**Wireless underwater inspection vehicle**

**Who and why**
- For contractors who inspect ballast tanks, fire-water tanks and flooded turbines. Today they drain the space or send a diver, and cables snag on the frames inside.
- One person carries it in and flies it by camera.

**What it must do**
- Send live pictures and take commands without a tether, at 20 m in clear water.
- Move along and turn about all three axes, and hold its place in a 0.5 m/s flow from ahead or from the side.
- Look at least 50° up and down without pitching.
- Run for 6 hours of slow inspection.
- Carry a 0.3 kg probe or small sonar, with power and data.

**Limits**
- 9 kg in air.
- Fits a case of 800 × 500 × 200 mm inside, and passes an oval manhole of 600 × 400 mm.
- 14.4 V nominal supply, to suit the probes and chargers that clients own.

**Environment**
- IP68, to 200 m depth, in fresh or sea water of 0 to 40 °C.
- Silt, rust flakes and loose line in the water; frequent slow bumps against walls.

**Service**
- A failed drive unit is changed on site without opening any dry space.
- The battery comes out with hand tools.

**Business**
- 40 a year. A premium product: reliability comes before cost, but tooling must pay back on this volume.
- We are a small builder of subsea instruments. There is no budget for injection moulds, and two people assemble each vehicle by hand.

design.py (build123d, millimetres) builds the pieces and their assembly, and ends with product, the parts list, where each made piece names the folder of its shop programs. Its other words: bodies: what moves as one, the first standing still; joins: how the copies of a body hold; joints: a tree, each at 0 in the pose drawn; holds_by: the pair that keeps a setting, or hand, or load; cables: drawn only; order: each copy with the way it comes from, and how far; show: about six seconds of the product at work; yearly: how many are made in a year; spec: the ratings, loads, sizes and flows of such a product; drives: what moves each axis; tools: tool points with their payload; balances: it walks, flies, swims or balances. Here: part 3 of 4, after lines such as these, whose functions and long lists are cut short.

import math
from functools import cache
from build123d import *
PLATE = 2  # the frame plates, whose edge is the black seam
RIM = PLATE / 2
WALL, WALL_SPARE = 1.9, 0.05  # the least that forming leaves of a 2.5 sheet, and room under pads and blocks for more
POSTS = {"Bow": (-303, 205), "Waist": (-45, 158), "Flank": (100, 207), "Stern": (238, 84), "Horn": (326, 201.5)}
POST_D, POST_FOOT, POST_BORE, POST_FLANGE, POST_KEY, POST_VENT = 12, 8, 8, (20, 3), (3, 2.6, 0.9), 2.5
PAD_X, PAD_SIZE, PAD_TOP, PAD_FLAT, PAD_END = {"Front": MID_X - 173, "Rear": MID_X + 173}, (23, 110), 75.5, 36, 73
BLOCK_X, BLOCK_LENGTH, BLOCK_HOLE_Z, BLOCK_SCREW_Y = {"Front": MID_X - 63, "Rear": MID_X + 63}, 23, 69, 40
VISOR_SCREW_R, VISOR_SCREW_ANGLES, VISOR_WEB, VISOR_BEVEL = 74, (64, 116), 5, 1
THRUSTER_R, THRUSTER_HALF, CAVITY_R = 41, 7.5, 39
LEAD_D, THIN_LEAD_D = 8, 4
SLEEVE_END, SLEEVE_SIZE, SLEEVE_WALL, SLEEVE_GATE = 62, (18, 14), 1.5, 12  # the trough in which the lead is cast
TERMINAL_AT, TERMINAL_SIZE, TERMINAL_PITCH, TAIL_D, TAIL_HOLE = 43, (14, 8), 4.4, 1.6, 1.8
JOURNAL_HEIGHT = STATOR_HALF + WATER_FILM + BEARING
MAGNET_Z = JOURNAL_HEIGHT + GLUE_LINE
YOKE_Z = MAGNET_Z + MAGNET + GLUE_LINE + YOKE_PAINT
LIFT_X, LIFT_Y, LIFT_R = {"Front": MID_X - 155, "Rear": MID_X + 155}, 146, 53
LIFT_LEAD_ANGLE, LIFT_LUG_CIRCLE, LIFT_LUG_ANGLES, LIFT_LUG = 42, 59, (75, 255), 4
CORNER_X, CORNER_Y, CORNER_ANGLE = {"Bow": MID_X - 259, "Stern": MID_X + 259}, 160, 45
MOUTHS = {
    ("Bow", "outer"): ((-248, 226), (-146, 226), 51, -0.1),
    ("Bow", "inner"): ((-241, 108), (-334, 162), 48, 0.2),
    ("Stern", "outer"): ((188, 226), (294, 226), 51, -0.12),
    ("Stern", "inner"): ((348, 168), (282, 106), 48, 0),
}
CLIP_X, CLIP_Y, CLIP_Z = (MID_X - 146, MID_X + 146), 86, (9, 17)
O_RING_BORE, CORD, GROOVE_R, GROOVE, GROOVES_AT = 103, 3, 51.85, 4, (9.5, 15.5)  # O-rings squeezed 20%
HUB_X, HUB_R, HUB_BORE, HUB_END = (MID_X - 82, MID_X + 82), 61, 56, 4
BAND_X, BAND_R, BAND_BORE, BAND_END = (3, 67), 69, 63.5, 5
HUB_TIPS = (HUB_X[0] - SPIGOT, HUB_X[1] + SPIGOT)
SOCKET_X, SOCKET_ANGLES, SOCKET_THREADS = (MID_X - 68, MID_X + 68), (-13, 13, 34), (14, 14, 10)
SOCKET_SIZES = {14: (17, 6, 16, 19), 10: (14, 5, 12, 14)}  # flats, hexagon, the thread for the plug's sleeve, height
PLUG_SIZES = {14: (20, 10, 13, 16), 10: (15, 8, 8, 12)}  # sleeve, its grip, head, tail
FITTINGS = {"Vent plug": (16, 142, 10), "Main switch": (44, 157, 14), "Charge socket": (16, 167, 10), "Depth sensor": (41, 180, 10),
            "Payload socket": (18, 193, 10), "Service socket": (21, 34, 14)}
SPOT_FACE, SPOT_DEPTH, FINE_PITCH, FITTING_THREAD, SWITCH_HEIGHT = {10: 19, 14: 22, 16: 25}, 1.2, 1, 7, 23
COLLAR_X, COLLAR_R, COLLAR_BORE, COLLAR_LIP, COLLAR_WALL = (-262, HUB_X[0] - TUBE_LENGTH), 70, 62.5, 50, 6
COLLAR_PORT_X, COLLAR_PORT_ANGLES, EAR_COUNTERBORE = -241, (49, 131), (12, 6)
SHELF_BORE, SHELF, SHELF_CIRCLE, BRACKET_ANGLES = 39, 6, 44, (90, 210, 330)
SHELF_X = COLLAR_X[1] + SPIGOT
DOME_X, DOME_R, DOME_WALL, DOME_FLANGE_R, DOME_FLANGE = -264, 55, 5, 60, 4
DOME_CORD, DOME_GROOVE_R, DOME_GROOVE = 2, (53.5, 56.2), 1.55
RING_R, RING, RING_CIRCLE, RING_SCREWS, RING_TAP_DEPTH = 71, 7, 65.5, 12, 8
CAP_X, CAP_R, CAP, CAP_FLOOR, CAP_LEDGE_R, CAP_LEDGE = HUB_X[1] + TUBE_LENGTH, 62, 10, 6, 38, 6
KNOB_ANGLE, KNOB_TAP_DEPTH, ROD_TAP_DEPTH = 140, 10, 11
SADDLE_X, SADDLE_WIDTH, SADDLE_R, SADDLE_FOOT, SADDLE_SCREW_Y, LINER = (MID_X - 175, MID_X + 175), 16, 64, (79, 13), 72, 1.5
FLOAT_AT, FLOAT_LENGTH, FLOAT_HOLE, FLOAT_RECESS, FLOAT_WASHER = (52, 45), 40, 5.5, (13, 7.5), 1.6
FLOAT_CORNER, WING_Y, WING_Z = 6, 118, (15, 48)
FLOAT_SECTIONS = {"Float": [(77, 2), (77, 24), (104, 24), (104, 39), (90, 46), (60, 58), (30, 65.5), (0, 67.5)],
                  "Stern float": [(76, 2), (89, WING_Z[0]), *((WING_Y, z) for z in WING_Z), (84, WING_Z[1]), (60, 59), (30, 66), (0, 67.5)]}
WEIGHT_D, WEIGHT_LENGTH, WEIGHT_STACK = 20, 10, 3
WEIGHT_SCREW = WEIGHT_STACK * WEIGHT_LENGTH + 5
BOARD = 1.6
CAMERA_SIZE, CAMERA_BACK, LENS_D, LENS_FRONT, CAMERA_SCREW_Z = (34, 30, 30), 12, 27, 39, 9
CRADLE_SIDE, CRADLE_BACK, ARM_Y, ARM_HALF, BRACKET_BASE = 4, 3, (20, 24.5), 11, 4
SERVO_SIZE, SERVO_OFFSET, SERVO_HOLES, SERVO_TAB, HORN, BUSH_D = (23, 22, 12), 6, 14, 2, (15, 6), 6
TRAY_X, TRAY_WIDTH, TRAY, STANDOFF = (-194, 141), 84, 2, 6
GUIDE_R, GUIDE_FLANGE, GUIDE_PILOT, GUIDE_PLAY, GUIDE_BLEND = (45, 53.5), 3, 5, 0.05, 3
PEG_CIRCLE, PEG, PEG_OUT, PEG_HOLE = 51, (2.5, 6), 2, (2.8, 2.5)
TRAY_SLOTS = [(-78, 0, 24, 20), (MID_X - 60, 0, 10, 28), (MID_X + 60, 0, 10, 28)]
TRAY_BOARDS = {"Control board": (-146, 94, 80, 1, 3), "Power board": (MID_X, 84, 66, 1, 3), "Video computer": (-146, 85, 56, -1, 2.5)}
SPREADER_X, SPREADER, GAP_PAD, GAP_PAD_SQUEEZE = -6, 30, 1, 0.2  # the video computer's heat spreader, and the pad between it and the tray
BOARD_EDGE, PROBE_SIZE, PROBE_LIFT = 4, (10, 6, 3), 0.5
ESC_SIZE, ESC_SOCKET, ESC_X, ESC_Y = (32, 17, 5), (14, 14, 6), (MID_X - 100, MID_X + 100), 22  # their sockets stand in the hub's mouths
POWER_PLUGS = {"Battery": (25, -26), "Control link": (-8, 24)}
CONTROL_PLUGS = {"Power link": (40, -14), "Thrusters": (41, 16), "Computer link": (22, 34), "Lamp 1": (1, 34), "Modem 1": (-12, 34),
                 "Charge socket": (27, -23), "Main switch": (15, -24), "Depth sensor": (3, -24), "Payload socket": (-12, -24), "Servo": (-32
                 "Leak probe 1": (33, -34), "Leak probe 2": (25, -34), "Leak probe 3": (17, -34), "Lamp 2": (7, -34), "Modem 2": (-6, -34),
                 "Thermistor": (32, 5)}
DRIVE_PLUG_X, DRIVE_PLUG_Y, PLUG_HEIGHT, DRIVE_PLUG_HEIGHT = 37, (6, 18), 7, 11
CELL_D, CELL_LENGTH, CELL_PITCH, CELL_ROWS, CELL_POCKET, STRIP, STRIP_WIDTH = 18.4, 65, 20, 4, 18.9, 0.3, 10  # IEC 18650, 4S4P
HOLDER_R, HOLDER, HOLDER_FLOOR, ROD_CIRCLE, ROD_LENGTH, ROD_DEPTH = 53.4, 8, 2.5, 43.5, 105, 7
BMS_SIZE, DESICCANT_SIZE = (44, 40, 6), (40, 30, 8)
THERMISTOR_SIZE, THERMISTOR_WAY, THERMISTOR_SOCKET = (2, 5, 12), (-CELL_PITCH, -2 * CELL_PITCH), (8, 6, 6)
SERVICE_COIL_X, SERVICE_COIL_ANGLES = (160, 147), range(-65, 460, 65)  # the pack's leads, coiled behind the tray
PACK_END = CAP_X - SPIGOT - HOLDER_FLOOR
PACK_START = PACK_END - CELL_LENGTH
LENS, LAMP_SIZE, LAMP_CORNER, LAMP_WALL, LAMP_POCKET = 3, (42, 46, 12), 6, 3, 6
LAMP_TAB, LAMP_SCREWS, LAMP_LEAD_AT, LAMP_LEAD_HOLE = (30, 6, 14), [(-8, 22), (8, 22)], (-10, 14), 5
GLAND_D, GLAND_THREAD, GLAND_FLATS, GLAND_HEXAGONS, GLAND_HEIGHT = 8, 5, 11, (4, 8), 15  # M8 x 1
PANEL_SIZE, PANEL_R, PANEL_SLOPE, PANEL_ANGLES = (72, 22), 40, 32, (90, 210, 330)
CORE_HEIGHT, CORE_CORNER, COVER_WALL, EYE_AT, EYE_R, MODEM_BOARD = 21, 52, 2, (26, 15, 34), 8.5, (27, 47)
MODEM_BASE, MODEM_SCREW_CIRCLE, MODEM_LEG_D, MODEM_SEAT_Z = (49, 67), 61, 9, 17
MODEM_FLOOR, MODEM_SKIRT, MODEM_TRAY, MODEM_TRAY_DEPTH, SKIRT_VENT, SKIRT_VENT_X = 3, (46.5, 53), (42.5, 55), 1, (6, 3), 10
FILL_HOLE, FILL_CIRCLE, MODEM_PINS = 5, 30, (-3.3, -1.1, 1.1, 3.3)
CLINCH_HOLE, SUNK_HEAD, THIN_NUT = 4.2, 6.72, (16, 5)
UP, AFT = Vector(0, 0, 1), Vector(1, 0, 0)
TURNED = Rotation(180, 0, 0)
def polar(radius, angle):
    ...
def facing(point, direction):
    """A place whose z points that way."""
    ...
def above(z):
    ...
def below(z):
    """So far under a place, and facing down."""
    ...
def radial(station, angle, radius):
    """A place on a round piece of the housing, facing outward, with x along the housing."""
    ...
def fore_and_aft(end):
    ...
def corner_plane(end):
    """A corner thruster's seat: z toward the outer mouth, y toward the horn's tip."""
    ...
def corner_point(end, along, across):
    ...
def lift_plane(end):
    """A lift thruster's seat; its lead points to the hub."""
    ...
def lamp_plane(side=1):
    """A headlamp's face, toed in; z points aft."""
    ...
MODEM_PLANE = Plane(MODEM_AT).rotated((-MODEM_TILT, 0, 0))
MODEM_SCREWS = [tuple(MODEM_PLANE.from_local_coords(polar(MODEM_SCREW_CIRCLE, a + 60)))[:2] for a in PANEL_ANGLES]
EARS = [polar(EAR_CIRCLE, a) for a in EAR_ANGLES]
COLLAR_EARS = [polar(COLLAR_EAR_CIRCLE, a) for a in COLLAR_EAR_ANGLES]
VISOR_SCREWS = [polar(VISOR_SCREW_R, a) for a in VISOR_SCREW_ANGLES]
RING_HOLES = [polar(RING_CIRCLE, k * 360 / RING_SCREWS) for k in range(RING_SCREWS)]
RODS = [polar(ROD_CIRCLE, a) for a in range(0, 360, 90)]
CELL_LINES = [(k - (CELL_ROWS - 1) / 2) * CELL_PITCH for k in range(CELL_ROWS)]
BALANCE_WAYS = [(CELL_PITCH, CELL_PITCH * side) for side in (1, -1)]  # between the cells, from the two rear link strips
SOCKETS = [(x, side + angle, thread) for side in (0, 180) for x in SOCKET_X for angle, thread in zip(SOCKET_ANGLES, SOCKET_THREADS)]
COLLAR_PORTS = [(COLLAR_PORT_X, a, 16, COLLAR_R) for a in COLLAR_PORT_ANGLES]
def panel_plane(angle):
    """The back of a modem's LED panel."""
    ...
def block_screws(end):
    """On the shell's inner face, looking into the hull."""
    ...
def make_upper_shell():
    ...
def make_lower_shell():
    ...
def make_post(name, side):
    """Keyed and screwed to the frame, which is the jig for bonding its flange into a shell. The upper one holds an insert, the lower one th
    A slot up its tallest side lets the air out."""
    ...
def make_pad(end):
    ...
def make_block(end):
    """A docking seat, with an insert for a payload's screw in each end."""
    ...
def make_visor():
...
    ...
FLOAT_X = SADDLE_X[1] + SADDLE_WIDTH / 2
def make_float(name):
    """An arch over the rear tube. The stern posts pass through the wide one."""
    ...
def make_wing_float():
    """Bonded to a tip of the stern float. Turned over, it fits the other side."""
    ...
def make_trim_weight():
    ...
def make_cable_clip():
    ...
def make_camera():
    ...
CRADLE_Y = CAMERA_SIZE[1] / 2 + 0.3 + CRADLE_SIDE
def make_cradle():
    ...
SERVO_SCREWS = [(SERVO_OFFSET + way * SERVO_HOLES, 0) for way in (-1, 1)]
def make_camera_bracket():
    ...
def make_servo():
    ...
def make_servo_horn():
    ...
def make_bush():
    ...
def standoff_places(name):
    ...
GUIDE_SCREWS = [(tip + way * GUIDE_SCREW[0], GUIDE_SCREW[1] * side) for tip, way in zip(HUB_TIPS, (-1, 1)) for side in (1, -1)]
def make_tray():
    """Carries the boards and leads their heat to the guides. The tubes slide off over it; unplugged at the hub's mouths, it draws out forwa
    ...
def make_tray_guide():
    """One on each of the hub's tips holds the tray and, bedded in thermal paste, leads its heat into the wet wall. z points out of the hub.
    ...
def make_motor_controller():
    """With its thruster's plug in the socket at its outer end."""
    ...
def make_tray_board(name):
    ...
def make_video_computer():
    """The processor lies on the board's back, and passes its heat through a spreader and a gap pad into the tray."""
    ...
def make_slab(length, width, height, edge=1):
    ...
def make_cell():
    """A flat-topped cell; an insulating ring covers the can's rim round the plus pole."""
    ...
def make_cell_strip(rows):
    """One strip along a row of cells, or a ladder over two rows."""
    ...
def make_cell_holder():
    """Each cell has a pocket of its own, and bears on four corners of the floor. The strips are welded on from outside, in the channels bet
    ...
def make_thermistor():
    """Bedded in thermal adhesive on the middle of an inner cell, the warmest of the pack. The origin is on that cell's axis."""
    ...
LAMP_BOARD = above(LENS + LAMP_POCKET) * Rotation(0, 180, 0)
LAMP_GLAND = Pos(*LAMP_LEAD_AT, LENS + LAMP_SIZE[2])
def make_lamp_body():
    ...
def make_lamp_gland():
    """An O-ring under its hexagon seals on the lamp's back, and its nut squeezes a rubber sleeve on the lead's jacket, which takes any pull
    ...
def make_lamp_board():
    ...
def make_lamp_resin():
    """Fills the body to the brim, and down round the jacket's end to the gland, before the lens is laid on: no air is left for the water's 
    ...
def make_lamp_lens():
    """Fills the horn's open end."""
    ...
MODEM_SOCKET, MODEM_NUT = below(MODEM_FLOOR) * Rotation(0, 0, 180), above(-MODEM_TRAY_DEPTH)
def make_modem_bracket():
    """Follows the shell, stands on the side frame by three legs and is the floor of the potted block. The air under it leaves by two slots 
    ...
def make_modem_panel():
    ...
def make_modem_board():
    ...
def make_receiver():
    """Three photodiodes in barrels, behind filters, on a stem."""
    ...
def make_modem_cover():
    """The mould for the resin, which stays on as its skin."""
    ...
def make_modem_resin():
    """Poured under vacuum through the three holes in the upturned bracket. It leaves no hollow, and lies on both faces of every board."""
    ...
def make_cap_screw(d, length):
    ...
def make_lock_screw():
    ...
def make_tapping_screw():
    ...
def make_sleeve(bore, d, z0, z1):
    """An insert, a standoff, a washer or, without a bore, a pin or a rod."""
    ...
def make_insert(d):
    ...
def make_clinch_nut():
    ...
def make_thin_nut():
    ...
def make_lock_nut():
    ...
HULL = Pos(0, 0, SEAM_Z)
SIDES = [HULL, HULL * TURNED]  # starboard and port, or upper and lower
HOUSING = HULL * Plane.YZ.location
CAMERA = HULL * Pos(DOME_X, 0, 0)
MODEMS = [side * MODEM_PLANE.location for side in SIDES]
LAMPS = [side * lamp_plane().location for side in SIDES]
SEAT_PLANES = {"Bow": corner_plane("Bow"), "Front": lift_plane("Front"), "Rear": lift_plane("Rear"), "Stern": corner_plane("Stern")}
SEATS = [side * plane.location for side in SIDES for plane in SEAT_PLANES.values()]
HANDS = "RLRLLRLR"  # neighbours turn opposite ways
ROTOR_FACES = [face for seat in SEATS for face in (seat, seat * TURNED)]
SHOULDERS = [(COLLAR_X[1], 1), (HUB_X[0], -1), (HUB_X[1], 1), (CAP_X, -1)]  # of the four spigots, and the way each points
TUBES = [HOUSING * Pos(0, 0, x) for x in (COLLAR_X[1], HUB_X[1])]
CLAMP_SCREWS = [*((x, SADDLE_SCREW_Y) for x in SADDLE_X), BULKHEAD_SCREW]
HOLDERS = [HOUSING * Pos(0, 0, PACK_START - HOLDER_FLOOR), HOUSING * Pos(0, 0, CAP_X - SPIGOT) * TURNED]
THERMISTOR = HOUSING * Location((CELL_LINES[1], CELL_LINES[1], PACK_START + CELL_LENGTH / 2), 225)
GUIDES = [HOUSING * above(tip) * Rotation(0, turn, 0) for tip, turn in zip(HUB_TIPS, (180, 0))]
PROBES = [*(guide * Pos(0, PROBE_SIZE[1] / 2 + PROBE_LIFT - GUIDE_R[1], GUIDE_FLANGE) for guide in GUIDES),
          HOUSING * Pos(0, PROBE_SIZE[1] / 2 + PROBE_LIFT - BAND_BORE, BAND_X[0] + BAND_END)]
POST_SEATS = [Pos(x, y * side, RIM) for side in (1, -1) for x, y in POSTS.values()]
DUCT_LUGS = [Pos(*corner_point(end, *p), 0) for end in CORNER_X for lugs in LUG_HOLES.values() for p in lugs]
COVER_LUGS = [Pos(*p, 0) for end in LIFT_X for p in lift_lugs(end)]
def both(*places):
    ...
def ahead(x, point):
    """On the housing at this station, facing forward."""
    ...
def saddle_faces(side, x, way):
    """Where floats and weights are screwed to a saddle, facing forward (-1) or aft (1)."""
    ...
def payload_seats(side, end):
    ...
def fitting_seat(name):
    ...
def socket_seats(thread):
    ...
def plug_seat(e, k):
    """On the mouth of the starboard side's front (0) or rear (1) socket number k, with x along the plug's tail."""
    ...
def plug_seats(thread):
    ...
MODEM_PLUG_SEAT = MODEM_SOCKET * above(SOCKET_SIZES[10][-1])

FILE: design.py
def board_seat(name):
    x, *_, side, _ = TRAY_BOARDS[name]
    return HULL * Pos(x, 0, 0) * (above if side > 0 else below)(TRAY / 2 + STANDOFF)


def standoffs(screw):
    return [HULL * place for name, board in TRAY_BOARDS.items() if board[-1] == screw for place in standoff_places(name)]


if __name__ == "__main__":
    screw, insert = make_cap_screw, make_insert
    posts = {(name, side): make_post(name, side) for name in POSTS for side in (1, -1)}

    block_seats = both(*[place for end in BLOCK_X for place in block_screws(end)])
    frames = {name: make_frame(name) for name in ("Bow", "Side", "Stern")}
    ducts = {mouth: make_corner_duct(*mouth) for mouth in MOUTHS}
    carriers, covers = ({end: make(end) for end in LIFT_X} for make in (make_lift_carrier, make_lift_cover))
    stator_frame, stator_board, race, winding, potting, magnet, yoke, rotor_cap = (make() for make in (
        make_stator_frame, make_stator_board, make_stator_race, make_stator_winding, make_stator_potting, make_magnet_ring, make_yoke, make_rotor_cap))
    right_hand, left_hand, right_bearing, left_bearing = make_propeller(1), make_propeller(-1), make_bearing_ring(1), make_bearing_ring(-1)
    tube, saddle, bulkhead, guide, weight, liner = make_tube(), make_saddle(), make_bulkhead(), make_tray_guide(), make_trim_weight(), make_liner()
    foam, stern_foam, wing = *map(make_float, FLOAT_SECTIONS), make_wing_float()
    float_seats = [face * above(2 * FLOAT_LENGTH - FLOAT_RECESS[1]) for face in saddle_faces(HULL, SADDLE_X[1], -1)]
    stern_seats = [face * above(FLOAT_LENGTH - FLOAT_RECESS[1]) for face in saddle_faces(HULL, SADDLE_X[1], 1)]
    weight_faces = saddle_faces(SIDES[1], SADDLE_X[0], -1) + saddle_faces(SIDES[1], SADDLE_X[1], -1)[1:]
    o_ring, lock_screw, clinch_nut, lock_nut, clip = make_o_ring(O_RING_BORE, CORD), make_lock_screw(), make_clinch_nut(), make_lock_nut(), make_cable_clip()
    large_socket, small_socket = (make_fitting(thread, *sizes, cup=thread - 2) for thread, sizes in SOCKET_SIZES.items())
    large_plug, small_plug, thin_nut = make_wet_plug(14), make_wet_plug(10), make_thin_nut()
    port_plug, tapping_screw, probe = make_port_plug(), make_tapping_screw(), make_slab(*PROBE_SIZE)
    cell, holder, single_strip, double_strip, controller = make_cell(), make_cell_holder(), make_cell_strip(1), make_cell_strip(2), make_motor_controller()
    lamp_body, gland, lamp_board, lamp_resin, lamp_lens = make_lamp_body(), make_lamp_gland(), make_lamp_board(), make_lamp_resin(), make_lamp_lens()
    modem_bracket, panel, modem_board, receiver, modem_cover, modem_resin = (make() for make in (
        make_modem_bracket, make_modem_panel, make_modem_board, make_receiver, make_modem_cover, make_modem_resin))
    between = [(a + b) / 2 for a, b in zip(CELL_LINES, CELL_LINES[1:])]

    assembly = Compound(children=[
        HULL * make_upper_shell(),  # Upper shell-1
        SIDES[1] * make_lower_shell(),  # Lower shell-1
        *[side * posts["Bow", 1] for side in SIDES],  # Bow post R
        *[side * posts["Bow", -1] for side in SIDES],  # Bow post L
        *[side * posts["Waist", 1] for side in SIDES],  # Waist post R
        *[side * posts["Waist", -1] for side in SIDES],  # Waist post L
        *[side * posts["Flank", 1] for side in SIDES],  # Flank post R
        *[side * posts["Flank", -1] for side in SIDES],  # Flank post L
        *[side * posts["Stern", 1] for side in SIDES],  # Stern post R
        *[side * posts["Stern", -1] for side in SIDES],  # Stern post L
        *[side * posts["Horn", 1] for side in SIDES],  # Horn post R
        *[side * posts["Horn", -1] for side in SIDES],  # Horn post L
        *[HULL * seat * TURNED * insert(4) for seat in POST_SEATS],  # Post insert
        *[HULL * seat * below(PLATE + POST_FOOT) * screw(4, 16) for seat in POST_SEATS],  # Shell screw
        *[side * make_pad("Front") for side in SIDES],  # Front pad
        *[side * make_pad("Rear") for side in SIDES],  # Rear pad
        *[side * make_block("Front") for side in SIDES],  # Front block
        *[side * make_block("Rear") for side in SIDES],  # Rear block
        *[seat * above(-WALL - 0.3) * insert(3) for seat in block_seats],  # Block insert
        *[seat * screw(3, 6) for seat in block_seats],  # Block screw
        *[seat * insert(3) for side in SIDES for end in BLOCK_X for seat in payload_seats(side, end)],  # Payload insert
        HULL * make_visor(),  # Visor-1
        *[ahead(COLLAR_X[1], p) * insert(3) for p in VISOR_SCREWS],  # Visor insert
        *[ahead(COLLAR_X[1] - VISOR_WEB, p) * screw(3, 10) for p in VISOR_SCREWS],  # Visor screw

        *[side * frames["Side"] for side in SIDES],  # Side frame
        *[side * frames["Bow"] for side in SIDES],  # Bow frame
        *[side * frames["Stern"] for side in SIDES],  # Stern frame
        *[place * clip for place in both(*[Pos(x, CLIP_Y, RIM) for x in CLIP_X])],  # Cable clip
        *[side * ducts["Bow", "outer"] for side in SIDES],  # Bow outer duct
        *[side * ducts["Bow", "inner"] for side in SIDES],  # Bow inner duct
        *[side * ducts["Stern", "outer"] for side in SIDES],  # Stern outer duct
        *[side * ducts["Stern", "inner"] for side in SIDES],  # Stern inner duct
        *[lug * above(RIM) * TURNED * insert(3) for lug in both(*DUCT_LUGS)],  # Duct insert
        *[lug * below(RIM) * screw(3, 6) for lug in both(*DUCT_LUGS)],  # Duct screw
        *[side * carriers["Front"] for side in SIDES],  # Front lift carrier
        *[side * carriers["Rear"] for side in SIDES],  # Rear lift carrier
        *[side * covers["Front"] for side in SIDES],  # Front lift cover
        *[side * covers["Rear"] for side in SIDES],  # Rear lift cover
        *[lug * above(RIM) * clinch_nut for lug in both(*COVER_LUGS)],  # Cover nut
        *[lug * below(RIM + LIFT_LUG) * screw(3, 8) for lug in both(*COVER_LUGS)],  # Cover screw

        *[seat * stator_frame for seat in SEATS],  # Stator frame
        *[seat * TERMINALS * stator_board for seat in SEATS],  # Stator board
        *[face * race for face in ROTOR_FACES],  # Stator race
        *[seat * winding for seat in SEATS],  # Stator winding
        *[seat * potting for seat in SEATS],  # Stator potting
        *[seat * right_hand for seat, hand in zip(SEATS, HANDS) if hand == "R"],  # Propeller R
        *[seat * left_hand for seat, hand in zip(SEATS, HANDS) if hand == "L"],  # Propeller L
        *[face * below(-JOURNAL_HEIGHT) * right_bearing for k, face in enumerate(ROTOR_FACES) if HANDS[k // 2] == "R"],  # Bearing ring R
        *[face * below(-JOURNAL_HEIGHT) * left_bearing for k, face in enumerate(ROTOR_FACES) if HANDS[k // 2] == "L"],  # Bearing ring L
        *[face * above(MAGNET_Z) * magnet for face in ROTOR_FACES],  # Magnet ring
        *[face * above(YOKE_Z) * yoke for face in ROTOR_FACES],  # Yoke
        *[face * rotor_cap for face in ROTOR_FACES],  # Rotor cap
        *[seat * Pos(*p, THRUSTER_HALF) * TURNED * insert(5) for seat in SEATS for p in EARS],  # Thruster insert
        *[seat * Pos(*p, RIM) * TURNED * screw(5, 12) for seat in both(*[corner_plane(end).location for end in CORNER_X]) for p in EARS],  # Corner bolt
        *[seat * Pos(*p, -RIM) * TURNED * screw(5, 16) for seat in both(*[lift_plane(end).location for end in LIFT_X]) for p in EARS],  # Lift bolt

        HOUSING * make_hub(),  # Hub-1
        *[place * tube for place in TUBES],  # Tube
        HOUSING * make_collar(),  # Collar-1
        HOUSING * above(CAP_X) * make_rear_cap(),  # Rear cap-1
        *[HOUSING * above(x + way * (at + GROOVE / 2)) * o_ring for x, way in SHOULDERS for at in GROOVES_AT],  # Spigot O-ring
        *[place * lock * lock_screw for place in TUBES for lock in tube_locks()],  # Lock screw
        HOUSING * above(DOME_X) * make_dome(),  # Dome-1
        HOUSING * above(COLLAR_X[0] + DOME_GROOVE / 2) * make_o_ring(2 * DOME_GROOVE_R[0], DOME_CORD),  # Dome O-ring-1
        ahead(COLLAR_X[0], (0, 0)) * make_dome_ring(),  # Dome ring-1
        *[ahead(COLLAR_X[0] - RING, p) * screw(2.5, 12) for p in RING_HOLES],  # Ring screw
        *[seat * large_socket for seat in socket_seats(14)],  # Thruster socket
        *[seat * small_socket for seat in socket_seats(10)],  # Signal socket
        *[seat * large_plug for seat in plug_seats(14)],  # Thruster plug
        *[seat * small_plug for seat in plug_seats(10)],  # Signal plug
        *[HOUSING * port_seat(*port) * port_plug for port in COLLAR_PORTS],  # Port plug
        fitting_seat("Vent plug") * make_fitting(10, 16, 7, 15, 17, cup=7),  # Vent plug-1
        fitting_seat("Main switch") * make_switch(),  # Main switch-1
        fitting_seat("Main switch") * above(SWITCH_HEIGHT) * make_switch_knob(),  # Switch knob-1
        fitting_seat("Charge socket") * make_fitting(10, 15, 5, 15, 20, cup=11),  # Charge socket-1
        fitting_seat("Depth sensor") * make_fitting(10, 16, 6, 18, 18, cup=10),  # Depth sensor-1
        fitting_seat("Payload socket") * make_fitting(10, 15, 5, 14, 16, cup=10),  # Payload socket-1
        fitting_seat("Service socket") * make_service_socket(),  # Service socket-1
        HOUSING * above(CAP_X) * radial(CAP / 2, KNOB_ANGLE, CAP_R) * make_cap_knob(),  # Cap knob-1

        *[HOUSING * above(x) * liner for x in SADDLE_X],  # Liner
        *[place * saddle for place in both(*[Pos(x, 0, 0) for x in SADDLE_X])],  # Saddle
        *[side * bulkhead for side in SIDES],  # Bulkhead
        *[place * insert(4) for place in both(*[Pos(*p, -RIM) for p in CLAMP_SCREWS])],  # Clamp insert
        *[place * screw(4, 20) for place in both(*[Pos(*p, SADDLE_FOOT[1]) for p in CLAMP_SCREWS])],  # Clamp screw
        *[ahead(COLLAR_X[1], p) * insert(4) for p in COLLAR_EARS],  # Ear insert
        *[ahead(COLLAR_X[0] + EAR_COUNTERBORE[1], p) * screw(4, 40) for p in COLLAR_EARS],  # Ear screw
        *[face * insert(4) for side in SIDES for x in SADDLE_X for way in (-1, 1) for face in saddle_faces(side, x, way)],  # Saddle insert
        *[HOUSING * above(FLOAT_X - SADDLE_WIDTH - k * FLOAT_LENGTH) * Rotation(0, 180, 0) * foam for k in (0, 1)],  # Float
        HOUSING * above(FLOAT_X) * stern_foam,  # Stern float-1
        *[HULL * above(sum(WING_Z) / 2) * turn * wing for turn in (Location(), TURNED)],  # Wing float
        *[seat * make_sleeve(4.3, 12, 0, FLOAT_WASHER) for seat in float_seats + stern_seats],  # Float washer
        *[seat * above(FLOAT_WASHER) * screw(4, 80) for seat in float_seats],  # Float screw
        *[seat * above(FLOAT_WASHER) * screw(4, 40) for seat in stern_seats],  # Stern float screw
        *[face * above(k * WEIGHT_LENGTH) * weight for face in weight_faces for k in range(WEIGHT_STACK)],  # Trim weight
        *[face * above(WEIGHT_STACK * WEIGHT_LENGTH) * screw(4, WEIGHT_SCREW) for face in weight_faces],  # Weight screw

        CAMERA * make_camera(),  # Camera-1
        CAMERA * make_cradle(),  # Cradle-1
        *[CAMERA * facing((CAMERA_BACK + CRADLE_BACK, 0, z), AFT) * screw(2, 6) for z in (-CAMERA_SCREW_Z, CAMERA_SCREW_Z)],  # Camera screw
        CAMERA * facing((0, CRADLE_Y - CRADLE_SIDE, 0), (0, 1, 0)) * make_sleeve(0, 4, 0, 10),  # Tilt pin-1
        CAMERA * facing((0, ARM_Y[1], 0), (0, -1, 0)) * make_bush(),  # Tilt bush-1
        CAMERA * make_camera_bracket(),  # Camera bracket-1
        *[ahead(SHELF_X - SHELF - BRACKET_BASE, polar(SHELF_CIRCLE, a)) * screw(3, 10) for a in BRACKET_ANGLES],  # Bracket screw
        CAMERA * make_servo(),  # Servo-1
        CAMERA * make_servo_horn(),  # Servo horn-1
        *[CAMERA * facing((x, -ARM_Y[1] - SERVO_TAB, 0), (0, -1, 0)) * tapping_screw for x, _ in SERVO_SCREWS],  # Servo screw

        HULL * make_tray(),  # Tray-1
        *[place * guide for place in GUIDES],  # Tray guide
        *[place * Pos(0, PEG_CIRCLE, -PEG_OUT) * make_sleeve(0, PEG[0], 0, PEG[1]) for place in GUIDES],  # Guide peg
        *[place * probe for place in PROBES],  # Leak probe
        *[HULL * Pos(*p, TRAY / 2) * screw(3, 6) for p in GUIDE_SCREWS],  # Guide screw
        *[place * make_sleeve(3, CLINCH_HOLE, 0, TRAY + STANDOFF) for place in standoffs(3)],  # Board standoff
        *[place * above(TRAY + STANDOFF + BOARD) * screw(3, 6) for place in standoffs(3)],  # Board screw
        *[place * make_sleeve(2.5, CLINCH_HOLE, 0, TRAY + STANDOFF) for place in standoffs(2.5)],  # Computer standoff
        *[place * above(TRAY + STANDOFF + BOARD) * screw(2.5, 6) for place in standoffs(2.5)],  # Computer screw
        board_seat("Control board") * make_tray_board("Control board"),  # Control board-1
        board_seat("Power board") * make_tray_board("Power board"),  # Power board-1
        board_seat("Video computer") * make_video_computer(),  # Video computer-1
        board_seat("Video computer") * Pos(SPREADER_X, 0, -STANDOFF) * make_slab(SPREADER, SPREADER, GAP_PAD),  # Gap pad-1
        *[place * controller for place in both(*[Location((x, y, TRAY / 2), turn) for x, turn in zip(ESC_X, (180, 0)) for y in (ESC_Y, -ESC_Y)])],  # Motor controller

        *[place * holder for place in HOLDERS],  # Cell holder
        *[(ahead(PACK_END, (x, y)) if row % 2 else HOUSING * Pos(x, y, PACK_START)) * cell for row, y in enumerate(CELL_LINES) for x in CELL_LINES],  # Cell
        *[ahead(PACK_START, (0, y)) * single_strip for y in (CELL_LINES[0], CELL_LINES[-1])],  # End strip
        *[(ahead(PACK_START, (0, y)) if row % 2 else HOUSING * Pos(0, y, PACK_END)) * double_strip for row, y in enumerate(between)],  # Link strip
        *[HOUSING * Pos(*p, CAP_X - CAP_LEDGE + ROD_DEPTH) * make_sleeve(0, 4, -ROD_LENGTH, 0) for p in RODS],  # Tie rod
        *[HOLDERS[0] * Pos(*p, 0) * TURNED * lock_nut for p in RODS],  # Rod nut
        HOLDERS[0] * TURNED * make_slab(*BMS_SIZE),  # Battery protection-1
        THERMISTOR * make_thermistor(),  # Pack thermistor-1
        HOLDERS[0] * Pos(*THERMISTOR_WAY) * TURNED * make_slab(*THERMISTOR_SOCKET),  # Thermistor socket-1
        ahead(CAP_X + CAP - CAP_FLOOR, (0, 0)) * make_slab(*DESICCANT_SIZE, 6),  # Desiccant-1

        *[lamp * lamp_body for lamp in LAMPS],  # Lamp body
        *[lamp * LAMP_GLAND * gland for lamp in LAMPS],  # Lamp gland
        *[lamp * LAMP_BOARD * lamp_board for lamp in LAMPS],  # Lamp board
        *[lamp * lamp_resin for lamp in LAMPS],  # Lamp resin
        *[lamp * lamp_lens for lamp in LAMPS],  # Lamp lens
        *[lamp * facing((x, -RIM, z), (0, -1, 0)) * screw(3, 8) for lamp in LAMPS for x, z in LAMP_SCREWS],  # Lamp screw
        *[side * modem_bracket for side in SIDES],  # Modem bracket
        *[modem * panel_plane(a).location * panel for modem in MODEMS for a in PANEL_ANGLES],  # Modem panel
        *[modem * above(CORE_HEIGHT) * modem_board for modem in MODEMS],  # Modem board
        *[modem * receiver for modem in MODEMS],  # Receiver
        *[modem * modem_cover for modem in MODEMS],  # Modem cover
        *[modem * modem_resin for modem in MODEMS],  # Modem resin
        *[modem * MODEM_SOCKET * small_socket for modem in MODEMS],  # Modem socket
        *[modem * MODEM_NUT * thin_nut for modem in MODEMS],  # Socket nut
        *[modem * MODEM_PLUG_SEAT * small_plug for modem in MODEMS],  # Modem plug
        *[place * below(RIM) * clinch_nut for place in both(*[Pos(*p, 0) for p in MODEM_SCREWS])],  # Modem nut
        *[place * screw(3, 20) for place in both(*[Pos(*p, MODEM_SEAT_Z) for p in MODEM_SCREWS])],  # Modem screw
    ])


# ======================================================================== Product
def copies(piece, count, batch=0):
    """The names of so many copies, or of a later batch of as many."""
    return [f"{piece}-{batch * count + n}" for n in range(1, count + 1)]


def made(material, finish, *names, folder=None):
    return {name: {"folder": folder or name.lower().replace(" ", "_"), "material": material, "finish": finish} for name in names}


def standard(size, *names):
    return {name: {"bought": size, "finish": "stainless steel", "material": "stainless steel 316"} for name in names}


def unit(name, finish, material, grams, thread=None):
    """A bought unit; a fitting's fine thread points to -z."""
    threads = {"threads": [{"male": True, "d": thread, "pitch": FINE_PITCH, "from": [0, 0, 0], "to": [0, 0, -FITTING_THREAD]}]} if thread else {}
    return {"bought": name, "finish": finish, "material": material, "grams": grams, **threads}


def wet_socket(name, grams, thread):
    """A bulkhead socket, with a second thread for its plug's sleeve."""
    _, hexagon, d, height = SOCKET_SIZES[thread]
    socket = unit(name, ANODISED, ALUMINIUM, grams, thread)
    socket["threads"].append({"male": True, "d": d, "pitch": FINE_PITCH, "from": [0, 0, hexagon], "to": [0, 0, height]})
    return socket


def wet_plug(name, grams, thread):
    sleeve = {"male": False, "d": SOCKET_SIZES[thread][2], "pitch": FINE_PITCH, "from": [0, 0, -PLUG_SIZES[thread][1]], "to": [0, 0, 0]}
    return unit(name, BLACK, "acetal (POM)", grams) | {"threads": [sleeve]}


def xyz(vector):
    return [round(v, 4) for v in vector]


def way(place, sign=1):
    """The direction of a place's z."""
    return xyz(place.z_axis.direction * sign)


def put(names, direction=None, travel=30):
    return {"put": [names] if isinstance(names, str) else names, **({"from": list(direction), "travel": travel} if direction else {})}


def poured(name):
    return {"put": [name], "in_place": "poured"}


def group(name, steps, direction=None, travel=30):
    """Built aside, then put in as one."""
    return [{"group": name, "steps": steps}, put(f"@{name}", direction, travel)]


def each_own_way(piece, places, first=1, travel=20):
    return [put(f"{piece}-{first + k}", way(place), travel) for k, place in enumerate(places)]


def propeller(k):
    return f"Propeller {HANDS[k]}-{HANDS[:k + 1].count(HANDS[k])}"


def bearing_ring(face):
    hand = HANDS[face // 2]
    return f"Bearing ring {hand}-{2 * HANDS[:face // 2].count(hand) + face % 2 + 1}"


def half_rotor(k, lower):
    """Bonded aside, the lower one with the propeller, and put on from its own side of the stator."""
    face = 2 * k + lower
    inward, n = way(ROTOR_FACES[face], -1), face + 1
    steps = [put(f"Rotor cap-{n}"), *[put(name, inward, 15) for name in [f"Yoke-{n}", f"Magnet ring-{n}", bearing_ring(face)] + [propeller(k)] * lower]]
    return group(f"half rotor {n}", steps, way(ROTOR_FACES[face]), 20)


def thruster_steps(k):
    seat, n = SEATS[k], k + 1
    coils = [put(f"Stator winding-{n}"), put(f"Stator board-{n}", way(seat * TERMINALS), 10)]
    return [put(f"Stator frame-{n}"), put(f"Stator race-{2 * n}", way(seat), 15), *group(f"coils {n}", coils, way(seat), 15), put(f"Stator race-{2 * n - 1}", way(seat), 15),
            poured(f"Stator potting-{n}"), *half_rotor(k, True), *half_rotor(k, False)]


def side_steps(s):
    """One side's frames with four thrusters and a headlamp."""
    n, up, down = s + 1, way(SIDES[s]), way(SIDES[s], -1)
    steps = [put(f"Side frame-{n}"), put(copies("Cover nut", 4, s), up, 10), put(copies("Modem nut", 3, s), down, 10), put(copies("Cable clip", 2, s), up)]
    for e, end in enumerate(CORNER_X):
        k, corner = 4 * s + 3 * e, 2 * s + e
        inward, screws = way(SEATS[k], -1), copies("Duct screw", 6, corner)
        steps += group(f"{end} drive {n}", [
            put(f"{end} outer duct-{n}"), put(copies("Thruster insert", 3, k), inward, 10), put(copies("Duct insert", 3, 2 * corner), down, 6),
            *group(f"thruster {k + 1}", thruster_steps(k), inward), put(copies("Corner bolt", 3, corner), inward),
            *group(f"{end} inlet {n}", [put(f"{end} inner duct-{n}"), put(copies("Duct insert", 3, 2 * corner + 1), down, 6)], inward)], up, 70)
        steps += [put(screws[0:2] + screws[3:5], down, 10), put(f"{end} frame-{n}", down, 70), put([screws[2], screws[5]], down, 10)]
    for e, end in enumerate(LIFT_X):
        k, lift = 4 * s + 1 + e, 2 * s + e
        steps += [*group(f"thruster {k + 1}", thruster_steps(k), up),
                  *group(f"{end} carrier {n}", [put(f"{end} lift carrier-{n}"), put(copies("Thruster insert", 3, k), down, 10)], up, 70),
                  put(copies("Lift bolt", 3, lift), down), put(f"{end} lift cover-{n}", down, 70), put(copies("Cover screw", 2, lift), down, 10)]
    forward = way(LAMPS[s], -1)
    lamp = [put(f"Lamp body-{n}"), put(f"Lamp gland-{n}", way(LAMPS[s]), 20), put(f"Lamp board-{n}", forward, 10), poured(f"Lamp resin-{n}"), put(f"Lamp lens-{n}", forward, 10)]
    return steps + [*group(f"lamp {n}", lamp, forward, 40), put(copies("Lamp screw", 2, s), down, 10)]


def post_steps():
    """The posts are screwed to the frame before the shells are bonded on them; after that, each shell comes off with its posts."""
    steps = []
    for k, post in enumerate(POST_PIECES, 1):
        steps += group(f"post {k}", [put(f"{post}-1"), put(f"Post insert-{k}", DOWNWARD, 10)], UPWARD, 70)
    return steps + [put([f"{post}-2" for post in POST_PIECES], DOWNWARD, 70), put(copies("Shell screw", len(POST_PIECES)), DOWNWARD, 70)]


def shell_steps(s, shell):
    n, up, steps = s + 1, way(SIDES[s]), [put(shell)]
    for e, end in enumerate(BLOCK_X):
        seats, first = [SIDES[s] * place for place in block_screws(end)], 4 * s + 2 * e + 1
        inserts = [*each_own_way("Block insert", seats, first, 8), *each_own_way("Payload insert", payload_seats(SIDES[s], end), first, 10)]
        steps += [*group(f"{end} block {n}", [put(f"{end} block-{n}"), *inserts], up), *each_own_way("Block screw", seats, first, 10)]
    return steps + [put([f"{end} pad-{n}" for end in PAD_X], up)]


def modem_steps(s):
    """The plug is drawn up through the shell's hole, and put in before the modem is set down."""
    n, up, down = s + 1, way(MODEMS[s]), way(MODEMS[s], -1)
    return [put(f"Modem bracket-{n}"), put(f"Modem socket-{n}", down), put(f"Socket nut-{n}", up),
            *each_own_way("Modem panel", [MODEMS[s] * panel_plane(a).location for a in PANEL_ANGLES], 3 * s + 1), put(f"Modem board-{n}", up),
            put(f"Receiver-{n}", up), put(f"Modem cover-{n}", up, 60), poured(f"Modem resin-{n}"), put(f"Modem plug-{n}", down)]


def saddle_steps(s, e):
    """The front (0) or rear (1) saddle of the upper (0) or lower (1) half, with its floats or weights."""
    k = 2 * s + e
    steps = [put(f"Saddle-{k + 1}"), put(f"Clamp insert-{3 * (1 - s) + e + 1}", way(SIDES[s], -1), 10),
             put(copies("Saddle insert", 2, 2 * k), FORWARD, 10), put(copies("Saddle insert", 2, 2 * k + 1), AFTWARD, 10)]
    if e and not s:
        steps += [put("Stern float-1", AFTWARD), put("Wing float-1", STARBOARD), put("Wing float-2", PORT)]
        steps += [put(copies("Float washer", 2, 1), AFTWARD), put(copies("Stern float screw", 2), AFTWARD, 50)]
        steps += [put("Float-1", FORWARD), put("Float-2", FORWARD), put(copies("Float washer", 2), FORWARD), put(copies("Float screw", 2), FORWARD, 90)]
    if s:
        for stack in ((0, 1), (2,))[e]:
            steps += [*[put(name, FORWARD) for name in copies("Trim weight", WEIGHT_STACK, stack)], put(f"Weight screw-{stack + 1}", FORWARD, 40)]
    return steps


def guide_steps(k, direction, travel):
    steps = [put(f"Tray guide-{k + 1}"), put([f"Guide peg-{k + 1}", f"Leak probe-{k + 1}"], direction, 10)]
    return [*group(f"guide {k + 1}", steps, direction, travel), put(copies("Guide screw", 2, k), UPWARD, 10)]


def lock_steps(k):
    """The three screws that keep a spigot in its tube."""
    return each_own_way("Lock screw", [TUBES[k // 2] * place for place in tube_locks()[3 * (k % 2):][:3]], 3 * k + 1, 10)


def seal_step(k):
    return put(copies("Spigot O-ring", 2, k), xyz(AFT * SHOULDERS[k][1]))


FORWARD, AFTWARD, STARBOARD, PORT, UPWARD, DOWNWARD = [-1, 0, 0], [1, 0, 0], [0, 1, 0], [0, -1, 0], [0, 0, 1], [0, 0, -1]
POST_PIECES = [f"{name} post {hand}" for hand in "RL" for name in POSTS]
CAMERA_STEPS = [
    put("Camera bracket-1"), put("Tilt bush-1", PORT, 10),
    *group("cradle", [put("Cradle-1"), put("Camera-1", FORWARD, 40), put(copies("Camera screw", 2), AFTWARD, 10)], FORWARD, 40),
    put("Tilt pin-1", STARBOARD, 15), put(["Servo-1", "Servo horn-1"], PORT), put(copies("Servo screw", 2), PORT, 10)]

TRAY_STEPS = [
    put("Tray-1"), put(copies("Board standoff", 8), DOWNWARD, 10), put(copies("Computer standoff", 4), UPWARD, 10),
    put(copies("Motor controller", 4), UPWARD), put(copies("Motor controller", 4, 1), DOWNWARD), *guide_steps(0, FORWARD, 120),
    put(["Control board-1", "Power board-1"], UPWARD), put(copies("Board screw", 8), UPWARD, 10),
    put("Gap pad-1", DOWNWARD), put("Video computer-1", DOWNWARD), put(copies("Computer screw", 4), DOWNWARD, 10)]
COLLAR_STEPS = [put("Collar-1"), seal_step(0), *each_own_way("Port plug", [HOUSING * port_seat(*port) for port in COLLAR_PORTS])]
PACK_STEPS = [put("Cell holder-2"), put(copies("Cell", CELL_ROWS ** 2), FORWARD), put("Pack thermistor-1", FORWARD, 45), put("Cell holder-1", FORWARD),
              put(["End strip-1", "Link strip-2", "End strip-2"], FORWARD, 10), put(["Link strip-1", "Link strip-3"], AFTWARD, 10)]
TAIL_STEPS = [
    put("Rear cap-1"), seal_step(3), *each_own_way("Cap knob", [HOUSING * radial(0, KNOB_ANGLE, CAP_R)]), put("Desiccant-1", FORWARD, 40),
    put(copies("Tie rod", 4), FORWARD, 40), *group("pack", PACK_STEPS, FORWARD, 100), put(copies("Rod nut", 4), FORWARD),
    put(["Battery protection-1", "Thermistor socket-1"], FORWARD)]
HOUSING_STEPS = [
    put("Hub-1"), seal_step(1), seal_step(2), *each_own_way("Thruster socket", socket_seats(14)), *each_own_way("Signal socket", socket_seats(10)),
    *[put([f"{name}-1"] + ["Switch knob-1"] * (name == "Main switch"), way(fitting_seat(name)), 20) for name in FITTINGS],
    {"put": ["Leak probe-3"], "path": [[5, 0, 0], [0, 0, 30], [140, 0, 0]]},
    *group("tray", TRAY_STEPS, FORWARD, 230), *guide_steps(1, AFTWARD, 30),
    put("Tube-1", FORWARD, 140), *lock_steps(1), put("Tube-2", AFTWARD, 40), *lock_steps(2), put("Liner-1", FORWARD, 90), put("Liner-2", AFTWARD, 90),
    *group("collar", COLLAR_STEPS, FORWARD), *lock_steps(0), *group("camera", CAMERA_STEPS, FORWARD, 80), put(copies("Bracket screw", 3), FORWARD, 70),
    put("Dome O-ring-1", FORWARD, 60), put("Dome-1", FORWARD, 60), put("Dome ring-1", FORWARD, 70), put(copies("Ring screw", RING_SCREWS), FORWARD),
    *group("tail", TAIL_STEPS, AFTWARD, 120), *lock_steps(3)]
# The housing is wired, shut and tested by itself; thrusters, lamps and modems are plugged in from outside.
# The rear lift ducts overhang the floats, so the upper rear saddle goes on before the sides.
ORDER = [*HOUSING_STEPS, *group("rear saddle 1", saddle_steps(0, 1), UPWARD, 80), *group("starboard", side_steps(0), STARBOARD, 130), *group("port", side_steps(1), PORT, 130),
         *each_own_way("Thruster plug", plug_seats(14), travel=12), *each_own_way("Signal plug", plug_seats(10), travel=12),
         *group("rear saddle 2", saddle_steps(1, 1), DOWNWARD, 80)]
for s, side in enumerate(SIDES):
    ORDER += group(f"front saddle {s + 1}", saddle_steps(s, 0), way(side), 80)
    ORDER += group(f"bulkhead {s + 1}", [put(f"Bulkhead-{s + 1}"), put(f"Clamp insert-{6 - 3 * s}", way(side, -1), 10),
                                         put(copies("Ear insert", 2, s) + copies("Visor insert", 2) * (s == 0), FORWARD, 10)], way(side), 80)
ORDER += [put(copies("Ear screw", 4), FORWARD, 50), put(copies("Clamp screw", 3), UPWARD), put(copies("Clamp screw", 3, 1), DOWNWARD), *post_steps(),
          *group("upper shell", shell_steps(0, "Upper shell-1"), UPWARD, 90), *group("lower shell", shell_steps(1, "Lower shell-1"), DOWNWARD, 90),
          put("Visor-1", UPWARD, 40), put(copies("Visor screw", 2), FORWARD, 15)]
for s, side in enumerate(SIDES):
    ORDER += [*group(f"modem {s + 1}", modem_steps(s), way(side), 50), put(copies("Modem screw", 3, s), way(side), 40)]


def joined(how, names, hosts):
    """Each copy to its host; the copies are shared evenly among the hosts."""
    return [[name, hosts[k * len(hosts) // len(names)], how] for k, name in enumerate(names)]


SHELLS = ["Upper shell-1", "Lower shell-1"]
CARRIERS = [f"{kind}-{n}" for n in (1, 2) for kind in ("Bow outer duct", "Front lift carrier", "Rear lift carrier", "Stern outer duct")]
BEARING_RINGS = [bearing_ring(face) for face in range(len(ROTOR_FACES))]
# The cells are spot welded. Screws and fittings go in with a compound that locks their threads and seals them against sea water.
# A rotor's free half is keyed on the propeller and shut in between stator and duct; its magnet pulls across the stator and touches no iron there.
JOINS = [
    *[join for piece in [*POST_PIECES, "Front pad", "Rear pad"] for join in joined("glue", copies(piece, 2), SHELLS)],
    *joined("press", copies("Post insert", len(POST_PIECES)), [f"{post}-1" for post in POST_PIECES]),
    *[join for piece in ("Block insert", "Payload insert") for join in joined("press", copies(piece, 8), [f"{end} block-{n}" for n in (1, 2) for end in BLOCK_X])],
    *joined("press", copies("Duct insert", 24), [f"{end} {kind} duct-{n}" for n in (1, 2) for end, kind in MOUTHS]),
    *joined("press", copies("Thruster insert", 24), CARRIERS),
    *joined("press", copies("Cover nut", 8), copies("Side frame", 2)), *joined("press", copies("Modem nut", 6), copies("Side frame", 2)),
    *joined("glue", copies("Cable clip", 4), copies("Side frame", 2)),
    *[join for piece in ("Stator frame", "Stator winding", "Stator board") for join in joined("glue", copies("Stator potting", 8), copies(piece, 8))],
    *joined("glue", copies("Stator race", 16), copies("Stator potting", 8)), *joined("solder", copies("Stator winding", 8), copies("Stator board", 8)),
    *joined("glue", copies("Yoke", 16), copies("Rotor cap", 16)), *joined("glue", copies("Magnet ring", 16), copies("Yoke", 16)),
    *joined("glue", BEARING_RINGS, copies("Magnet ring", 16)), *joined("glue", [propeller(k) for k in range(len(SEATS))], copies("Rotor cap", 16)[1::2]),
    *joined("press", copies("Clamp insert", 6), ["Saddle-3", "Saddle-4", "Bulkhead-2", "Saddle-1", "Saddle-2", "Bulkhead-1"]),
    *joined("press", copies("Saddle insert", 16), copies("Saddle", 4)), *joined("press", copies("Ear insert", 4), copies("Bulkhead", 2)),
    *joined("press", copies("Visor insert", 2), ["Bulkhead-1"]), *joined("press", copies("Guide peg", 2), copies("Tray guide", 2)),
    *joined("glue", copies("Leak probe", 3), [*copies("Tray guide", 2), "Hub-1"]),
    *joined("glue", copies("Liner", 2), copies("Tube", 2)), *joined("glue", copies("Wing float", 2), ["Stern float-1"]),
    ["Tilt pin-1", "Cradle-1", "glue"], ["Servo horn-1", "Cradle-1", "glue"], ["Tilt bush-1", "Camera bracket-1", "press"],
    *joined("press", copies("Board standoff", 8) + copies("Computer standoff", 4), ["Tray-1"]), *joined("glue", [*copies("Motor controller", 8), "Gap pad-1"], ["Tray-1"]),
    *[[cell, strip, "weld"] for row, strips in enumerate([("End strip-1", "Link strip-1"), ("Link strip-1", "Link strip-2"), ("Link strip-2", "Link strip-3"), ("Link strip-3", "End strip-2")])
      for cell in copies("Cell", CELL_ROWS, row) for strip in strips],
    *joined("glue", ["Battery protection-1", "Thermistor socket-1"], ["Cell holder-1"]), ["Pack thermistor-1", "Cell-6", "glue"], ["Desiccant-1", "Rear cap-1", "glue"],
    *[join for piece in ("Lamp board", "Lamp resin", "Lamp lens") for join in joined("glue", copies(piece, 2), copies("Lamp body", 2))],
    *[join for names in (copies("Modem panel", 6), copies("Modem board", 2), copies("Modem cover", 2), copies("Modem resin", 2))
      for join in joined("glue", names, copies("Modem bracket", 2))],
    *joined("solder", copies("Receiver", 2), copies("Modem board", 2))]


def route(d, finish, *points, place=HULL, end_on="hull"):
    """A cable through points of the hull; a point is a place, or a place and the heading there."""
    spots = [Vector(p[0] if len(p) == 2 else p) for p in points]
    through = []
    for k, (point, spot) in enumerate(zip(points, spots)):
        heading = Vector(point[1]) if len(point) == 2 else (spots[k + 1] - spot).normalized() + (spot - spots[k - 1]).normalized()
        at = (place * Pos(spot)).position
        through.append([end_on if k == len(points) - 1 else "hull", xyz(at), xyz((place * Pos(spot + heading.normalized())).position - at)])
    return {"d": d, "finish": finish, "through": through}


def side_by_side(d, colours, across, *points):
    """The wires of one lead, each moved by its width across the route."""
    shifts = [Vector(across) * (k - (len(colours) - 1) / 2) * (d + 0.2) for k in range(len(colours))]
    return [route(d, f"{colour} plastic", *[(Vector(p[0]) + shift, p[1]) if len(p) == 2 else tuple(Vector(p) + shift) for p in points]) for colour, shift in zip(colours, shifts)]


def port_back(station, angle, _, radius=BAND_R):
    """Where a fitting's lead starts, inside the hub."""
    return (station, *polar(radius - SPOT_DEPTH - FITTING_THREAD, angle)), (0, *polar(-1, angle))


def on_board(board, plug, height=PLUG_HEIGHT, leaving=True):
    return (TRAY_BOARDS[board][0] + plug[0], plug[1], TRAY / 2 + STANDOFF + BOARD + height), UP if leaving else -UP


def control_plug(name, leaving=False):
    return on_board("Control board", CONTROL_PLUGS[name], leaving=leaving)


def arch(start, end, rise):
    """The top of a loop between two points."""
    return (Vector(start[0]) + Vector(end[0])) / 2 + Vector(rise), Vector(end[0]) - Vector(start[0])


def into_plug(e, k):
    seat = Plane(plug_seat(e, k))
    return seat.from_local_coords(plug_tail(SOCKET_THREADS[k])), -seat.x_dir


def through_clip(e, level):
    return [((CLIP_X[e] + x * (1 - 2 * e), CLIP_Y, CLIP_Z[level]), AFT * (1 - 2 * e)) for x in (-5, 5)]


def thruster_lead(end):
    """From the terminals in the stator's sleeve to the plug on the hub."""
    seat, e = SEAT_PLANES[end], fore_and_aft(end) < 0
    start = [(seat.from_local_coords((0, -y, 0)), -seat.y_dir) for y in (TERMINAL_AT + BOARD, SLEEVE_END)]
    if end in LIFT_X:
        return [*start, into_plug(e, 0)]
    return [*start, ((*corner_point(end, 1, -84), 6), -seat.y_dir + seat.z_dir * 0.15 + UP * 0.3), *through_clip(e, 0), into_plug(e, 1)]


def outer_leads(s):
    """One side's four thrusters, headlamp and modem, and the wires inside the modem."""
    lamp, plug = lamp_plane(), Plane(MODEM_PLANE.location * MODEM_PLUG_SEAT)
    to_lamp = [(lamp.from_local_coords((*LAMP_LEAD_AT, z)), lamp.z_dir) for z in (LENS + LAMP_POCKET - BOARD, LENS + LAMP_SIZE[2] + GLAND_HEIGHT + 1)]
    to_lamp += [(-290, 188, 26), (-268, 180, 43), (-240, 163, 48), (-190, 112, 30), *through_clip(0, 1), into_plug(0, 2)]
    # A loop on the frame lets the modem be lifted and unplugged.
    to_modem = [(plug.from_local_coords(plug_tail(10)), plug.x_dir), ((42, 166, 4), -AFT), ((28, 152, 4), PORT), ((42, 138, 4), AFT), ((80, 138, 4), AFT),
                ((106, 114, 20), (0.3, -1, 0.7)), ((107, 88, 31), (-0.1, -1, 0.3)), into_plug(1, 2)]
    inside = [route(1, "black plastic", (plane.from_local_coords((0, 7.5, BOARD + 0.5)), plane.y_dir), ((*polar(MODEM_BOARD[0] + 0.8, a), CORE_HEIGHT + 1.9), (*polar(-0.8, a), 1)),
                    ((*polar(MODEM_BOARD[0] - 6, a), CORE_HEIGHT + BOARD + 0.5), (*polar(-1, a), -0.2)), place=MODEMS[s]) for a in PANEL_ANGLES for plane in [panel_plane(a)]]
    inside += [route(1, "black plastic", *[((x, 0, z), UP) for z in (FITTING_THREAD - MODEM_FLOOR, CORE_HEIGHT)], place=MODEMS[s]) for x in MODEM_PINS]
    return [*[route(LEAD_D, "black rubber", *thruster_lead(end), place=SIDES[s]) for end in SEAT_PLANES],
            *[route(THIN_LEAD_D, "black rubber", *points, place=SIDES[s]) for points in (to_lamp, to_modem)], *inside]


def controller_leads(e, side, level):
    """Power, the speed signal and the three phases of one motor controller."""
    x, aft, slot, top = ESC_X[e], 2 * e - 1, TRAY_SLOTS[1 + e][0], TRAY / 2 + ESC_SIZE[2]
    plug = on_board("Power board", (aft * DRIVE_PLUG_X, side * DRIVE_PLUG_Y[level > 0]), DRIVE_PLUG_HEIGHT)
    end = (x - aft * (ESC_SIZE[0] / 2 - 3), side * (ESC_Y - 5), level * top), UP * -level
    if level > 0:
        power = [plug, arch(plug, end, (0, 0, 18)), end]
    else:
        over, under = (((slot, side * 7, z), -UP) for z in (plug[0][2], -top))
        power = [plug, arch(plug, over, (0, 0, 11)), over, under, arch(under, end, (0, 0, -13)), end]
    lane, edge = side * (4.6 - 2.8 * e - level * 0.7), side * (ESC_Y - ESC_SIZE[1] / 2)
    pin = on_board("Control board", (CONTROL_PLUGS["Thrusters"][0], CONTROL_PLUGS["Thrusters"][1] + 2.5 * side * (3 - 2 * e - level / 2)))
    over = (TRAY_SLOTS[0][0] - 8, lane, 12), -UP
    signal = [pin, arch(pin, over, (0, 0, 11)), over, ((over[0][0] + 7, lane, level * 2.5), AFT)]
    signal += [((x - 1, lane, level * 2.5), AFT)] * e + [((x + 8, edge, level * 3.5), (0, side, 0))]
    socket = port_back(SOCKET_X[e], (90 - 90 * side) + side * level * SOCKET_ANGLES[1], 14, HUB_R)
    phases = [socket, ((x + aft * (ESC_SIZE[0] / 2 - ESC_SOCKET[0]), side * (ESC_Y + 3), level * (top + ESC_SOCKET[2] / 2)), AFT * aft)]
    return [*side_by_side(2.8, ("red", "black"), STARBOARD, *power), route(1.2, "white plastic", *signal), route(5, "black rubber", *phases)]


def to_overhang(name, lane, *points):
    """Along the hub's wall at this angle, out through the front guide, and to a plug of the control board; from below, round the tray's edge."""
    plug, (y, z) = control_plug(name), polar(GUIDE_R[0] - 3, lane)
    points += tuple(((x, y, z), -AFT) for x in (HUB_X[0] - 4, HUB_TIPS[0] - GUIDE_FLANGE - 3))
    if z > 0:
        return *points, ((plug[0][0] + 9, (3 * plug[0][1] + y) / 4, 29), -AFT), plug
    edge = math.copysign(TRAY_WIDTH / 2 + 5, y)
    rising = (plug[0][0], edge, plug[0][2]), UP
    return *points, ((plug[0][0] + 22, y, z), -AFT), rising, arch(rising, plug, (0, 0, 6.5)), plug


def wall_way(name, lane, port, *points):
    """The way of a fitting's lead; it turns forward as soon as it is inside."""
    station, angle = port[:2]
    along = points or [((station - 16, *polar(HUB_BORE - 12, (2 * angle + lane) / 3)), -AFT)] * (station > SOCKET_X[0])
    return to_overhang(name, lane, port_back(*port), *along)


def service_coil(radius):
    (start, end), angles = SERVICE_COIL_X, SERVICE_COIL_ANGLES
    return [((start + (end - start) * k / (len(angles) - 1), *polar(radius, a)), (0, *polar(1, a + 90))) for k, a in enumerate(angles)]


BMS_X, COMPUTER_X = PACK_START - HOLDER_FLOOR - BMS_SIZE[2], TRAY_BOARDS["Video computer"][0] + 40.5
SIGNAL_PORTS = [(*socket, HUB_R) for socket in SOCKETS if socket[2] == 10]
PROBE_ENDS = [(Plane(probe).from_local_coords((0, PROBE_SIZE[1] / 2, PROBE_SIZE[2] / 2)) - HULL.position, UP) for probe in PROBES]
CABLES = [
    *outer_leads(0), *outer_leads(1),
    *[lead for e in (0, 1) for side in (1, -1) for level in (1, -1) for lead in controller_leads(e, side, level)],
    *[route(d, finish, ((PACK_START - STRIP, *hole), -AFT), ((BMS_X, *hole), -AFT), arch([(BMS_X, *hole)], [(BMS_X, *pad)], (-3.4 * d, 0, 0)), ((BMS_X, *pad), AFT))
      for d, finish, hole, pad in ((3.5, "red rubber", (0, CELL_LINES[-1]), (12, 12)), (3.5, "black rubber", (0, CELL_LINES[0]), (12, -12)), (2, "white plastic", (CELL_LINES[-1], 0), (15, 0)))],
    *[route(1.2, "white plastic", ((PACK_END, *p), -AFT), ((BMS_X + BMS_SIZE[2], *p), -AFT)) for p in BALANCE_WAYS],
    # The main leads are 550 and 590 long and lie in a coil with the thermistor's, so that the pack comes 200 clear of the tube, lies on the bench and is unplugged there.
    *[route(3.5, finish, ((BMS_X, -14, -10 - dx), -AFT), *service_coil(44 + dx / 2), ((122, -24, 29 + dx), -AFT), ((66, -26, 38 + dx), -AFT),
            on_board("Power board", (POWER_PLUGS["Battery"][0] - dx, POWER_PLUGS["Battery"][1]), 14, leaving=False)) for finish, dx in (("red rubber", 3.6), ("black rubber", -3.6))],
    route(1.2, "black plastic", (Plane(THERMISTOR).from_local_coords((CELL_D / 2 + THERMISTOR_SIZE[0] / 2, 0, -THERMISTOR_SIZE[2] / 2)) - HULL.position, -AFT),
          ((PACK_START + 17, THERMISTOR_WAY[0], CELL_LINES[0]), -UP), *[((x, *THERMISTOR_WAY), -AFT) for x in (PACK_START + HOLDER, PACK_START - HOLDER_FLOOR)]),
    route(1.2, "black plastic", *to_overhang("Thermistor", 66, ((PACK_START - HOLDER_FLOOR - THERMISTOR_SOCKET[2], *THERMISTOR_WAY), -AFT), *service_coil(38.5),
                                             ((128, -14, 37), -AFT), ((10, 18, 46), -AFT))),
    *[route(2, "black plastic", *wall_way(name, lane, port)) for name, lane, port in zip(("Lamp 1", "Modem 1", "Lamp 2", "Modem 2"), (40, 52, 228, 240), SIGNAL_PORTS)],
    *side_by_side(1.2, ("red", "black"), (0.7, 0.7, 0.7), *wall_way("Main switch", 126, FITTINGS["Main switch"])),
    route(2.5, "black plastic", *wall_way("Charge socket", 143, FITTINGS["Charge socket"])),
    route(2, "black plastic", *wall_way("Depth sensor", 134, FITTINGS["Depth sensor"], ((33, -51, 12), (-0.5, 0.2, 1)), ((8, -37, 34), -AFT))),
    route(2.5, "black plastic", *wall_way("Payload socket", 118, FITTINGS["Payload socket"], ((9, -46, -3), (-0.5, 0.3, 1)), ((1, -30, 19), (-0.5, 0.7, 0.8)), ((-34, -19, 38), -AFT))),
    route(1.2, "black plastic", PROBE_ENDS[0], ((-94, -30, -18), (-0.3, -1, 0.5)), ((-110, -49, 0), UP), ((-112, -43, 22), STARBOARD), control_plug("Leak probe 1")),
    route(1.2, "black plastic", *to_overhang("Leak probe 2", 212, PROBE_ENDS[1], ((125, -3, -39), -AFT), ((-20, -27, -22), -AFT))),
    route(1.2, "black plastic", *to_overhang("Leak probe 3", 220, PROBE_ENDS[2], ((0, -4, -48), -AFT), ((-30, -26, -27), -AFT))),
    route(3, "black plastic", port_back(*FITTINGS["Service socket"]), ((12, 43, 19), (-0.5, 0.2, -1)), ((0, 50, 0), (-0.5, 0, -1)), ((-58, 22, -33), -AFT),
          ((COMPUTER_X, 9, -15), -AFT)),
    route(3, "grey plastic", control_plug("Computer link", True), ((-104, 21, 30), (1, -0.7, 0)), ((-81, 8, 10), -UP), ((-81, 8, -2), -UP), ((COMPUTER_X, -9, -15), -AFT)),
    route(5, "grey plastic", on_board("Power board", POWER_PLUGS["Control link"], DRIVE_PLUG_HEIGHT), ((0, 10, 39), (-1, -0.5, 0)), ((-86, -6, 38), (-1, -0.2, 0)),
          on_board("Control board", CONTROL_PLUGS["Power link"], DRIVE_PLUG_HEIGHT, leaving=False)),
    *side_by_side(1, ("brown", "red", "orange"), STARBOARD, control_plug("Servo", True), ((-188, -27, 23), -AFT), ((-208, -13, 23), -AFT), (-226, -28, 21),
                  ((DOME_X + SERVO_OFFSET + SERVO_SIZE[0] / 2, -36, 0), -AFT)),
    route(1, "white plastic", ((-188.5, 0, -8), -AFT), ((-208, 0, -14), (-1, 0, -0.5)), ((-224, 0, -4), UP), ((-233, 0, 12), -AFT),
          ((DOME_X + CAMERA_BACK + 5, 0, 0), -AFT), ((DOME_X + CAMERA_BACK, 0, 0), -AFT), end_on="camera")]
